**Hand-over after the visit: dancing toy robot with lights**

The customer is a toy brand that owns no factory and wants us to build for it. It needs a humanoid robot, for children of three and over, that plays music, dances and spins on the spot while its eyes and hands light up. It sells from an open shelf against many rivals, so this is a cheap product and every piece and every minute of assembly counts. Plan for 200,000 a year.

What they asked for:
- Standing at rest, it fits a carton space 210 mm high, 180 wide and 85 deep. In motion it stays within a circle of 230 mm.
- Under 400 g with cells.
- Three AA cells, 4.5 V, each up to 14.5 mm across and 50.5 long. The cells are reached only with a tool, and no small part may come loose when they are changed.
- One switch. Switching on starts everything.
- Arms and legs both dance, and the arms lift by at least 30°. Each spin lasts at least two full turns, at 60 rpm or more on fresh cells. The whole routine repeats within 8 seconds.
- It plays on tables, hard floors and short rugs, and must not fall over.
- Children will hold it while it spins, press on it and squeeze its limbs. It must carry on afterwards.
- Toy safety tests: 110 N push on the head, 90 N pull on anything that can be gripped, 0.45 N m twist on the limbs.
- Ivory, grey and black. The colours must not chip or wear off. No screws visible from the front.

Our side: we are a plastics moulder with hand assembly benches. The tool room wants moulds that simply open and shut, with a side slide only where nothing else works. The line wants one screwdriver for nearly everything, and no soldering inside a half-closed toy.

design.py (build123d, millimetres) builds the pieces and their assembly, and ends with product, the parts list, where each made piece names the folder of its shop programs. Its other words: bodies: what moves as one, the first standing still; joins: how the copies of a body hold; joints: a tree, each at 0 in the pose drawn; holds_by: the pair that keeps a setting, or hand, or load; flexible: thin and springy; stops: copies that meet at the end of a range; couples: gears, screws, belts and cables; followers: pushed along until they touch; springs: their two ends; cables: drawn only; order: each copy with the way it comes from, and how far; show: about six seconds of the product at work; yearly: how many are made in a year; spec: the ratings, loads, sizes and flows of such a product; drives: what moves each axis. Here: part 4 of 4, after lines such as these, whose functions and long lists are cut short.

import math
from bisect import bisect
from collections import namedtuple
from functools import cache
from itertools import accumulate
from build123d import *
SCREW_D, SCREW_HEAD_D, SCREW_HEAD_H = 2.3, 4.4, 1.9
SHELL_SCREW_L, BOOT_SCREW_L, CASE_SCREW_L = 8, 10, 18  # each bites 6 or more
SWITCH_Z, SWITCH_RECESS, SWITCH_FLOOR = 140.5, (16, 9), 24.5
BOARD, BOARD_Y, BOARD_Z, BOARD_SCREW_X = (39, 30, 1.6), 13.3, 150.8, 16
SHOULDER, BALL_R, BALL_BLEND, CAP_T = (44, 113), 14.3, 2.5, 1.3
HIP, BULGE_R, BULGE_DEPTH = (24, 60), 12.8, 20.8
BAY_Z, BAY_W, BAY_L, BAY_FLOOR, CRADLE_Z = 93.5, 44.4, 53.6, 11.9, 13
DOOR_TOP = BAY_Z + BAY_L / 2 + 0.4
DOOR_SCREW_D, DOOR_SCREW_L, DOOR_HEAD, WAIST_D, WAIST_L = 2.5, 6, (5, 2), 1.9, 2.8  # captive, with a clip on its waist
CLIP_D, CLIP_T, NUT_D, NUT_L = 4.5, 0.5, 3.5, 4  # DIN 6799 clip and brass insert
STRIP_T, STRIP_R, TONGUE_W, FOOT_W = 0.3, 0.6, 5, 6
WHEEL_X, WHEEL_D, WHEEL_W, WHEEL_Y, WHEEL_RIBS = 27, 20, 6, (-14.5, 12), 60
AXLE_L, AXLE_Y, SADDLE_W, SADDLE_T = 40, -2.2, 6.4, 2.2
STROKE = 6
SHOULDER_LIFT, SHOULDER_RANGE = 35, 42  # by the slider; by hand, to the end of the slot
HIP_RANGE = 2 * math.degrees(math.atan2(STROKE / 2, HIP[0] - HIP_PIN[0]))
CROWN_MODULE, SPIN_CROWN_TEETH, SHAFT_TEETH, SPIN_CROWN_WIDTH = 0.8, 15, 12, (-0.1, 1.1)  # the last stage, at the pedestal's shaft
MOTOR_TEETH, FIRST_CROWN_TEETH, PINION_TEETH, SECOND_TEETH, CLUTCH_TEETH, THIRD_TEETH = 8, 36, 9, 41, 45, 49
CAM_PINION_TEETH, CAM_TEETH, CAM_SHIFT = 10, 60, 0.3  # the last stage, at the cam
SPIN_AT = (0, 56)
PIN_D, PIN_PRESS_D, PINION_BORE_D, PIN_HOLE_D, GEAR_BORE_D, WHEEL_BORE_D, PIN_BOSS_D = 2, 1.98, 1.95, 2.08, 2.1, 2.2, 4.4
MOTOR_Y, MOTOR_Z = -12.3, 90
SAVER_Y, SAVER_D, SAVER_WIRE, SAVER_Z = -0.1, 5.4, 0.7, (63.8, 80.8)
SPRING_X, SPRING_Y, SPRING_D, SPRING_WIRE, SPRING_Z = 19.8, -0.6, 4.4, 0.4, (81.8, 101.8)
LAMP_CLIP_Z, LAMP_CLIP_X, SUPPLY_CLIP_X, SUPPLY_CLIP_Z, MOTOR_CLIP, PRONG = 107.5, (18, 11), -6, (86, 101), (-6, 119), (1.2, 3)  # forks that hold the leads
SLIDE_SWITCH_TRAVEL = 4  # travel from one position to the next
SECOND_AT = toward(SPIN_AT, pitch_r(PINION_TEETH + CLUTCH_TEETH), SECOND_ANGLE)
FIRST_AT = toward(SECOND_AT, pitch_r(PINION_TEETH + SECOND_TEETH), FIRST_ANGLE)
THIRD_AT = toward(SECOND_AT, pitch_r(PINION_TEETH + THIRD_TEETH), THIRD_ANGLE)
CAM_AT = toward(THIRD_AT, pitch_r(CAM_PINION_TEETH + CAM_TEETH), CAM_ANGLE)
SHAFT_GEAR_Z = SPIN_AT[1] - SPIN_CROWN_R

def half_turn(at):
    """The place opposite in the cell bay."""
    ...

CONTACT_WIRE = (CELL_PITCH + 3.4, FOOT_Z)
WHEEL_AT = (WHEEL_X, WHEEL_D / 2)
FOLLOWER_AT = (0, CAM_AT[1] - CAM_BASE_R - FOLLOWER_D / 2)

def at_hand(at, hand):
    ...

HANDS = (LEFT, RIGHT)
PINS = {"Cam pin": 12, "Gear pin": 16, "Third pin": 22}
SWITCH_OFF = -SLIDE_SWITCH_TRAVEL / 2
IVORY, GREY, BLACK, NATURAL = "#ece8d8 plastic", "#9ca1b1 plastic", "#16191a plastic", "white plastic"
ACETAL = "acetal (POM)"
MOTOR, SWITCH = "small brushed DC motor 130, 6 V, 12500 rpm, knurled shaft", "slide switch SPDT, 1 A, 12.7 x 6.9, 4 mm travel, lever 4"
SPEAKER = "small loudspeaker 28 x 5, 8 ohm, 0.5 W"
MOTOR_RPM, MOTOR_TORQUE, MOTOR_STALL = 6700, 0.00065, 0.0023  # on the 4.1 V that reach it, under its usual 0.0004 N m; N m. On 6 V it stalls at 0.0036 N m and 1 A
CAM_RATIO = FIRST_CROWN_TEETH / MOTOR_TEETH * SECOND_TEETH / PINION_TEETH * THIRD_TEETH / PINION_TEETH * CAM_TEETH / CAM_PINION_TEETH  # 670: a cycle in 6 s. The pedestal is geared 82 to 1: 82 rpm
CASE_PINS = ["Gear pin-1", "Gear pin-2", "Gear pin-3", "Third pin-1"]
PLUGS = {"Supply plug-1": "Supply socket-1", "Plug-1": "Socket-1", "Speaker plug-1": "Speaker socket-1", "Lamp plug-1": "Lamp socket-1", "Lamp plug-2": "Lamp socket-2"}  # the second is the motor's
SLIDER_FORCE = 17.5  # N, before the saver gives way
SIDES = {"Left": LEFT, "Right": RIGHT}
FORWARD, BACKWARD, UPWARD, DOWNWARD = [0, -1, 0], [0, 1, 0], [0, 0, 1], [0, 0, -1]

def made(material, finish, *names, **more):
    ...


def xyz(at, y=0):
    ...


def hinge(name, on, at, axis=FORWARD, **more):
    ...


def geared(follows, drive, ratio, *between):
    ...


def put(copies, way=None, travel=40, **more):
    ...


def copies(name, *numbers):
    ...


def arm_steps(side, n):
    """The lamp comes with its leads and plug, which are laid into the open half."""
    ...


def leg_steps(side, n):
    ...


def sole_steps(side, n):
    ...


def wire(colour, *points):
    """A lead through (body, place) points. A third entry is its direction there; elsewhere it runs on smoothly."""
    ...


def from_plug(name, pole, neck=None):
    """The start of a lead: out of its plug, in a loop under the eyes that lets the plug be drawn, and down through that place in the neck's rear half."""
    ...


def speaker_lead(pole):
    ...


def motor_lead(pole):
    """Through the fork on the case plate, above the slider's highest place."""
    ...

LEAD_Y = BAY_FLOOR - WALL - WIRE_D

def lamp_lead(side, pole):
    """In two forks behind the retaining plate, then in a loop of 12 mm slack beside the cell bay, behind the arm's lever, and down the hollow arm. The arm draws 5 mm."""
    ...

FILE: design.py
PLUS_AT, MINUS_AT = (xyz(at, BAY_FLOOR + STRIP_T) for at in (CONTACT_WIRE, half_turn(CONTACT_WIRE)))
CABLES = [
    wire("red", *from_plug("supply", -1, (5.2, 4.2)), ("torso", (12, 5.4, 117), (1, 0, -0.3)), ("torso", xyz(CONTACT_WIRE, 10), BACKWARD), ("torso", PLUS_AT, BACKWARD)),
    wire("black", *from_plug("supply", 1, (5.2, 2.4)), ("torso", (1, LEAD_Y, 112), (-0.6, 0, -1)), *(("torso", (SUPPLY_CLIP_X, LEAD_Y, z), DOWNWARD) for z in (SUPPLY_CLIP_Z[1] + 1, SUPPLY_CLIP_Z[0] - 2)),
         ("torso", (-8.6, LEAD_Y, 71.6), (-0.6, -0.1, -1)), ("torso", (-14.6, 6, 68.6), (-1, 0, 0.3)), ("torso", xyz(half_turn(CONTACT_WIRE), 10), BACKWARD), ("torso", MINUS_AT, BACKWARD)),
    *(lead(pole) for lead in (motor_lead, speaker_lead) for pole in (-1, 1)),
    *(lamp_lead(side, pole) for side in SIDES for pole in (-1, 1)),
]

product = {
    "name": "Dancing and spinning toy robot",
    "yearly": 200000,
    "pieces": {
        **made("ABS", IVORY, "Torso rear", set=True),
        **made("ABS", IVORY, "Torso front", "Cell door", "Helmet front", "Helmet rear", "Switch knob", "Pedestal"),
        **made("ABS", GREY, "Belly panel", "Collar", "Shoulder cap", "Crest insert", "Left sole", "Right sole", "Wheel",
               *(f"{side} cuff {half}" for side in SIDES for half in ("front", "rear"))),
        **made("TPE", GREY, "Left ear", "Right ear"),  # fins and microphone bend, and neither snap nor poke
        **made("ABS", BLACK, "Face mask", *(f"{side} {limb} {half}" for side in SIDES for limb in ("arm", "leg") for half in ("front", "rear"))),
        **made("ABS", NATURAL, "Lamp carrier"),
        **made("ABS", "#c8641e plastic", "Gear case", "Case plate", "Retaining plate"),
        **made("PC", "#04100c plastic", "Visor"),
        **made("PC", "clear", "Dome"),
        **made("PC", NATURAL, "Eye diffuser"),
        **made(ACETAL, NATURAL, "Motor pinion", "First gear", "Second gear", "Third gear", "Shaft gear", "Clutch wheel", "Clutch collar", "Cam", "Slider", "Tappet"),
        **made(ACETAL, NATURAL, "Spin gear", set=True),
        **made("phosphor bronze", "nickel", "Bridge contact", "End contact", flexible=True),
        **made("spring steel", "steel", "Return spring", "Clutch spring", "Saver spring"),
        **made("bolt steel 23MnB4", "nickel", "Pedestal shaft"),
        **made("rubber", "black rubber", "Pad"),
        **made("FR4", "green", "Sound board"),
        "Motor": {"bought": MOTOR, "material": "steel", "finish": "zinc steel", "grams": 16.6},
        "Motor shaft": {"bought": MOTOR, "material": "steel", "finish": "steel", "grams": 0.27},
        "Motor capacitor": {"bought": "ceramic capacitor 100 nF 50 V", "material": "ceramic", "finish": "orange plastic", "grams": 0.15},
        "Switch": {"bought": SWITCH, "material": "zinc steel", "finish": "zinc steel", "grams": 1.54},
        "Switch lever": {"bought": SWITCH, "material": "pom", "finish": "black plastic", "grams": 0.3},
        "Speaker basket": {"bought": SPEAKER, "material": "zinc steel", "finish": "zinc steel", "grams": 5.2},
        "Speaker cone": {"bought": SPEAKER, "material": "paper or polyester film", "finish": "black", "grams": 0.16, "flexible": True},
        "Speaker gasket": {"bought": SPEAKER, "material": "grey board", "finish": "grey", "grams": 0.08},
        "Speaker terminals": {"bought": SPEAKER, "material": "epoxy board with solder pads", "finish": "green", "grams": 0.03},
        "Socket": {"bought": "JST PH socket B2B-PH-K, 2 poles, 2 A", "material": "PA6", "finish": NATURAL, "grams": 0.15},
        "Plug": {"bought": "JST PH plug PHR-2 with crimped contacts, 2 A", "material": "PA6", "finish": NATURAL, "grams": 0.12},
        "Supply socket": {"bought": "JST XH socket B2B-XH-A, 2 poles, 3 A", "material": "PA6", "finish": NATURAL, "grams": 0.25},
        "Supply plug": {"bought": "JST XH plug XHP-2 with crimped contacts, 3 A", "material": "PA6", "finish": NATURAL, "grams": 0.22},
        "Speaker socket": {"bought": "Molex PicoBlade socket 53047-0210, 2 poles, 1 A", "material": "PA6", "finish": NATURAL, "grams": 0.06},
        "Speaker plug": {"bought": "Molex PicoBlade plug 51021-0200 with crimped contacts, 1 A", "material": "PA6", "finish": NATURAL, "grams": 0.05},
        "Lamp socket": {"bought": "JST ZH socket B2B-ZR, 2 poles, 1 A", "material": "PA6", "finish": NATURAL, "grams": 0.07},
        "Lamp plug": {"bought": "JST ZH plug ZHR-2 with crimped contacts, 1 A", "material": "PA6", "finish": NATURAL, "grams": 0.05},
        "Lamp": {"bought": "LED 5", "finish": "white plastic"},
        "Cell": {"bought": "CELL AA", "grams": 23},
        **{name: {"bought": f"steel gear pin {PIN_D} x {length}, knurled at one end", "material": "steel", "finish": "steel", "grams": round(0.0246 * length, 2)}
           for name, length in PINS.items()},
        "Door screw": {"bought": f"captive pan head screw M{DOOR_SCREW_D}x{DOOR_SCREW_L}, cross recess, shank waisted to {WAIST_D}", "material": "steel", "finish": "zinc steel", "grams": 0.42,
                       "threads": [{"male": True, "d": DOOR_SCREW_D, "pitch": 0.45, "from": [0, 0, -WAIST_L], "to": [0, 0, -DOOR_SCREW_L]}]},
        "Door clip": {"bought": f"DIN6799 {WAIST_D}"},
        "Door nut": {"bought": f"INSERT M{DOOR_SCREW_D}x{NUT_L}"},
        "Axle": {"bought": f"ISO2338 {PIN_D}x{AXLE_L}"},
        **{f"{name} screw": {"bought": f"TAPPING {SCREW_D}x{length}"} for name, length in (
            *((name, SHELL_SCREW_L) for name in ("Helmet", "Torso", "Cuff", "Leg", "Mounting", "Board")), ("Boot", BOOT_SCREW_L), ("Case", CASE_SCREW_L))},
    },
    "bodies": {
        "torso": ["Torso front-1"],
        "motor": ["Motor shaft-1", "Motor pinion-1"],
        "first gear": ["First gear-1"],
        "second gear": ["Second gear-1"],
        "spin gear": ["Spin gear-1", "Clutch wheel-1", "Clutch spring-1", "Clutch collar-1"],
        "pedestal turn": ["Shaft gear-1"],
        "pedestal lift": ["Pedestal shaft-1", "Pedestal-1", "Pad-1"],
        "third gear": ["Third gear-1"],
        "cam": ["Cam-1"],
        "slider": ["Slider-1", "Saver spring-1"],
        "tappet": ["Tappet-1"],
        "switch": ["Switch lever-1", "Switch knob-1"],
        **{f"{side.lower()} shoulder": [*(f"{side} {part} {half}-1" for part in ("arm", "cuff") for half in ("front", "rear")), *(f"{name}-{n}" for name in ("Dome", "Lamp carrier", "Lamp", "Cuff screw"))]
           for n, side in enumerate(SIDES, 1)},
        **{f"{side.lower()} hip": [f"{side} leg front-1", f"{side} leg rear-1", f"{side} sole-1", f"Axle-{n}", f"Leg screw-{n}", f"Boot screw-{n}"] for n, side in enumerate(SIDES, 1)},
        **{f"wheel {n}": [f"Wheel-{n}"] for n in range(1, 5)},
    },
    "joins": [
        ["Belly panel-1", "Torso front-1", "glue"], ["Collar-1", "Torso front-1", "glue"], ["Door nut-1", "Torso rear-1", "press"],
        ["Visor-1", "Helmet front-1", "glue"], ["Face mask-1", "Helmet front-1", "glue"], ["Crest insert-1", "Helmet front-1", "glue"], ["Speaker gasket-1", "Helmet rear-1", "glue"],
        ["Eye diffuser-1", "Face mask-1", "glue"], ["Switch knob-1", "Switch lever-1", "press"],
        ["Switch-1", "Sound board-1", "solder"], ["Motor capacitor-1", "Motor-1", "solder"],
        *([socket, "Sound board-1", "solder"] for socket in PLUGS.values()), *([plug, socket, "press"] for plug, socket in PLUGS.items()),
        *(["Torso rear-1", f"{kind} contact-{n}", "stake"] for kind in ("Bridge", "End") for n in (1, 2)),
        *([pin, "Gear case-1", "press"] for pin in CASE_PINS), ["Cam pin-1", "Case plate-1", "press"],
        ["Motor pinion-1", "Motor shaft-1", "press"], ["Spin gear-1", "Clutch collar-1", "stake"], ["Pedestal-1", "Pedestal shaft-1", "press"], ["Pad-1", "Pedestal-1", "glue"],
        *([f"Lamp-{n}", f"Lamp carrier-{n}", "glue"] for n in (1, 2)), *([f"{side} arm rear-1", f"{side} arm front-1", "glue"] for side in SIDES),
        *([f"{side} sole-1", f"{side} leg front-1", "glue"] for side in SIDES),  # along the band, besides the screw through the lug
    ],
    "joints": [
        hinge("motor", "torso", xyz((FIRST_AT[0], MOTOR_Z), MOTOR_Y), UPWARD),
        hinge("first gear", "torso", xyz(FIRST_AT, -12)),
        hinge("second gear", "torso", xyz(SECOND_AT, -8)),
        hinge("spin gear", "torso", xyz(SPIN_AT, -8)),
        hinge("pedestal turn", "torso", [0, 0, SHAFT_GEAR_Z], UPWARD),
        hinge("third gear", "torso", xyz(THIRD_AT, -6)),
        hinge("cam", "torso", xyz(CAM_AT, 3)),
        {"name": "slider", "type": "slide", "on": "torso", "moves": "slider", "at": xyz(FOLLOWER_AT, -1.5), "axis": DOWNWARD, "range": [0, STROKE]},
        {"name": "tappet", "type": "slide", "on": "slider", "moves": "tappet", "at": xyz(FOLLOWER_AT, -1.5), "axis": DOWNWARD, "range": [0, STROKE]},
        {"name": "pedestal lift", "type": "slide", "on": "pedestal turn", "moves": "pedestal lift", "at": [0, 0, SHAFT_GEAR_Z], "axis": DOWNWARD, "range": [0, STROKE]},
        *(hinge(f"{side.lower()} shoulder", "torso", xyz(at_hand(SHOULDER, hand)), [0, -hand, 0], range=[0, SHOULDER_RANGE]) for side, hand in SIDES.items()),
        *(hinge(f"{side.lower()} hip", "torso", xyz(at_hand(HIP, hand)), [0, -hand, 0], range=[0, HIP_RANGE]) for side, hand in SIDES.items()),
        *(hinge(f"wheel {2 * k + j + 1}", f"{side.lower()} hip", xyz(at_hand(WHEEL_AT, hand), y)) for k, (side, hand) in enumerate(SIDES.items()) for j, y in enumerate(WHEEL_Y)),
        {"name": "switch", "type": "slide", "on": "torso", "moves": "switch", "at": [SWITCH_OFF, BOARD_Y + 8, SWITCH_Z], "axis": [1, 0, 0], "range": [0, SLIDE_SWITCH_TRAVEL], "holds_by": ["Switch lever-1", "Switch-1"]},
    ],
    "stops": [{"joint": joint, "at": at, "between": between} for joint, end, between in (
        ("slider", STROKE, ["Slider-1", "Case plate-1"]), ("tappet", STROKE, ["Tappet-1", "Slider-1"]), ("switch", SLIDE_SWITCH_TRAVEL, ["Switch lever-1", "Switch-1"])) for at in (0, end)],
    "couples": [
        geared("first gear", "motor", -MOTOR_TEETH / FIRST_CROWN_TEETH, "First gear-1", "Motor pinion-1"),
        geared("second gear", "first gear", -PINION_TEETH / SECOND_TEETH, "Second gear-1", "First gear-1"),
        geared("spin gear", "second gear", -PINION_TEETH / CLUTCH_TEETH, "Clutch wheel-1", "Second gear-1"),
        geared("pedestal turn", "spin gear", SPIN_CROWN_TEETH / SHAFT_TEETH, "Shaft gear-1", "Spin gear-1"),
        geared("third gear", "second gear", -PINION_TEETH / THIRD_TEETH, "Third gear-1", "Second gear-1"),
        geared("cam", "third gear", -CAM_PINION_TEETH / CAM_TEETH, "Cam-1", "Third gear-1"),
        geared("pedestal lift", "slider", 1, "Pedestal shaft-1", "Slider-1"),  # no gear: the shaft's head turns in the slider's fork
        *(geared(f"{side.lower()} hip", "slider", HIP_RANGE / STROKE, f"{side} leg rear-1", "Slider-1") for side in SIDES),
    ],
    "followers": [{"joint": "slider", "between": ["Tappet-1", "Cam-1"], "toward": -1},
                  *({"joint": f"{side.lower()} shoulder", "between": [f"{side} arm rear-1", "Slider-1"], "toward": -1} for side in SIDES)],  # an arm's weight keeps its pin under the finger
    "springs": [*({"copy": f"Return spring-{n}", "from": ["torso", [hand * SPRING_X, SPRING_Y, SPRING_Z[0]]], "to": ["slider", [hand * SPRING_X, SPRING_Y, SPRING_Z[1]]]} for n, hand in enumerate(HANDS, 1)),
                {"copy": "Saver spring-1", "from": ["slider", [0, SAVER_Y, SAVER_Z[0]]], "to": ["tappet", [0, SAVER_Y, SAVER_Z[1]]]}],
    "drives": [{"joint": "motor", "by": ["Motor-1", "Motor shaft-1"], "rated": MOTOR_TORQUE, "peak": MOTOR_STALL, "speed": MOTOR_RPM * 6}],
    # One rail: 4.5 V from three AA cells in series, 0.4 A on average (0.6 A in the loudest notes), on 28 AWG leads (1.4 A) to plug 1 (XH, 3 A),
    # then a MOSFET against reversed cells, a 0.75 A resettable fuse, and the slide switch, which stops everything.
    # Motor (0.22 A, 0.68 A stalled): its own 0.3 A resettable fuse, MOSFET and flyback diode, plug 2 (PH, 2 A). Speaker (0.25 A): bridge amplifier, plug 3 (PicoBlade, 1 A).
    # Hand lamps: transistor and 100 ohm each, plugs 4 and 5 (ZH, 1 A). The eyes' lamps are on the board. There are no brakes, encoders or sensors, and no slip ring: all the electrics turn with the body.
    "cables": CABLES,
    # All is built into the two rear shells, which lie open on their backs. The supply's lead is soldered to the staked contacts first, from the open cell bay; motor and lamps come with
    # their leads. All end in plugs, which are pushed in when the head is in place. Face and chest close over them, and carry no lead.
    "order": [
        {"group": "clutch", "steps": [put("Spin gear-1"), put("Clutch wheel-1", FORWARD, 15), put("Clutch spring-1", FORWARD, 15), put("Clutch collar-1", FORWARD, 10)]},
        {"group": "motor", "steps": [put(["Motor-1", "Motor shaft-1"]), put("Motor pinion-1", DOWNWARD, 10), put("Motor capacitor-1", UPWARD, 10)]},
        {"group": "case plate", "steps": [put("Case plate-1"), put("Cam pin-1", BACKWARD, 15)]},
        {"group": "tappet", "steps": [put("Tappet-1"), put("Saver spring-1", DOWNWARD, 20)]},
        {"group": "slider", "steps": [put("Slider-1"), put("@tappet", FORWARD, 15), put(copies("Return spring", 1, 2), DOWNWARD, 30)]},
        {"group": "shaft", "steps": [put("Pedestal shaft-1"), put("Shaft gear-1", DOWNWARD, 35), put("Pedestal-1", DOWNWARD), put("Pad-1", DOWNWARD, 15)]},  # pressed with the shaft's head on an anvil
        {"group": "gearbox", "steps": [
            put("Gear case-1"), put(CASE_PINS, BACKWARD, 30), put("First gear-1", BACKWARD, 25), put("@motor", BACKWARD, 25), put("Second gear-1", BACKWARD, 20),
            put("@clutch", BACKWARD, 20), put("Third gear-1", BACKWARD, 25), put("@case plate", BACKWARD, 20), put("@slider", BACKWARD, 15), put("@shaft", BACKWARD, 15),
            put("Cam-1", BACKWARD, 15), put("Retaining plate-1", BACKWARD, 15), put(copies("Case screw", 1, 2, 3, 4), BACKWARD, 25)]},
        *(steps(side, n) for n, side in enumerate(SIDES, 1) for steps in (arm_steps, leg_steps, sole_steps)),
        {"group": "board", "steps": [put("Sound board-1"), put(["Switch-1", "Switch lever-1"], BACKWARD, 10), put("Switch knob-1", BACKWARD, 10), put(PLUGS.values(), FORWARD, 10)]},
        {"group": "head", "steps": [
            put("Helmet rear-1"), put([f"Speaker {part}-1" for part in ("basket", "cone", "gasket", "terminals")], FORWARD), put("@board", FORWARD), put(copies("Board screw", 1, 2), FORWARD, 25)]},
        {"group": "face", "steps": [put("Helmet front-1"), put("Visor-1", BACKWARD), put("Face mask-1", BACKWARD), put("Eye diffuser-1", BACKWARD), put("Crest insert-1", FORWARD, 15),
                                    put([f"{side} ear-1" for side in SIDES], BACKWARD)]},
        {"group": "chest", "steps": [put("Torso front-1"), put(["Belly panel-1", "Collar-1"], FORWARD)]},
        {"group": "door", "steps": [put("Cell door-1"), put("Door screw-1", BACKWARD, 15), put("Door clip-1", [-1, 0, 0], 10)]},
        put("Torso rear-1"), put([*copies("Bridge contact", 1, 2), *copies("End contact", 1, 2)], BACKWARD, 25), put("Door nut-1", BACKWARD, 15),
        *(put(f"@{side} {limb}", FORWARD, 70) for side in SIDES for limb in ("leg", "arm")),
        put("@gearbox", FORWARD, 70), put(copies("Mounting screw", 1, 2), FORWARD), put("@head", FORWARD, 70), put(PLUGS, FORWARD, 10),
        put("@face", FORWARD, 50), put("@chest", FORWARD, 70), put(copies("Helmet screw", 1, 2, 3, 4), BACKWARD), put(copies("Torso screw", 1, 2, 3, 4), BACKWARD),
        *(put(f"@{side} sole", DOWNWARD, 25) for side in SIDES), put(copies("Boot screw", 1, 2), BACKWARD),
        put(copies("Cell", 1, 2, 3), BACKWARD, 25),
        put("@door", path=[[0, 2.7, -3], [0, 20, 0]], turn={"at": [0, 26.5, DOOR_TOP], "axis": [1, 0, 0], "angle": 3.5}),  # hooked in at the top; its screw, loose on its waist, draws it shut
    ],
    "show": [
        {"move": {"switch": SLIDE_SWITCH_TRAVEL}, "seconds": 0.3}, {"light": True, "seconds": 0.2}, {"move": {"motor": 360 * CAM_RATIO}, "seconds": round(60 * CAM_RATIO / MOTOR_RPM, 1), "steady": True}],
    "spec": {"size": [165, 75, 190], "grams": 350, "volts": 4.5,
             "work": [{"drive": "slider", "by": "motor", "out": "pedestal lift", "travel": STROKE, "newtons": 3.4, "rated": SLIDER_FORCE}],
             "loads": [{"on": "Helmet front-1", "newtons": 110, "way": DOWNWARD}, {"on": "Left cuff front-1", "newtons": 90, "way": DOWNWARD},  # the toy standards' push, pull and twist
                       {"joint": "left hip", "newton_metres": 0.45}, {"joint": "left shoulder", "newton_metres": 0.45}]},
}
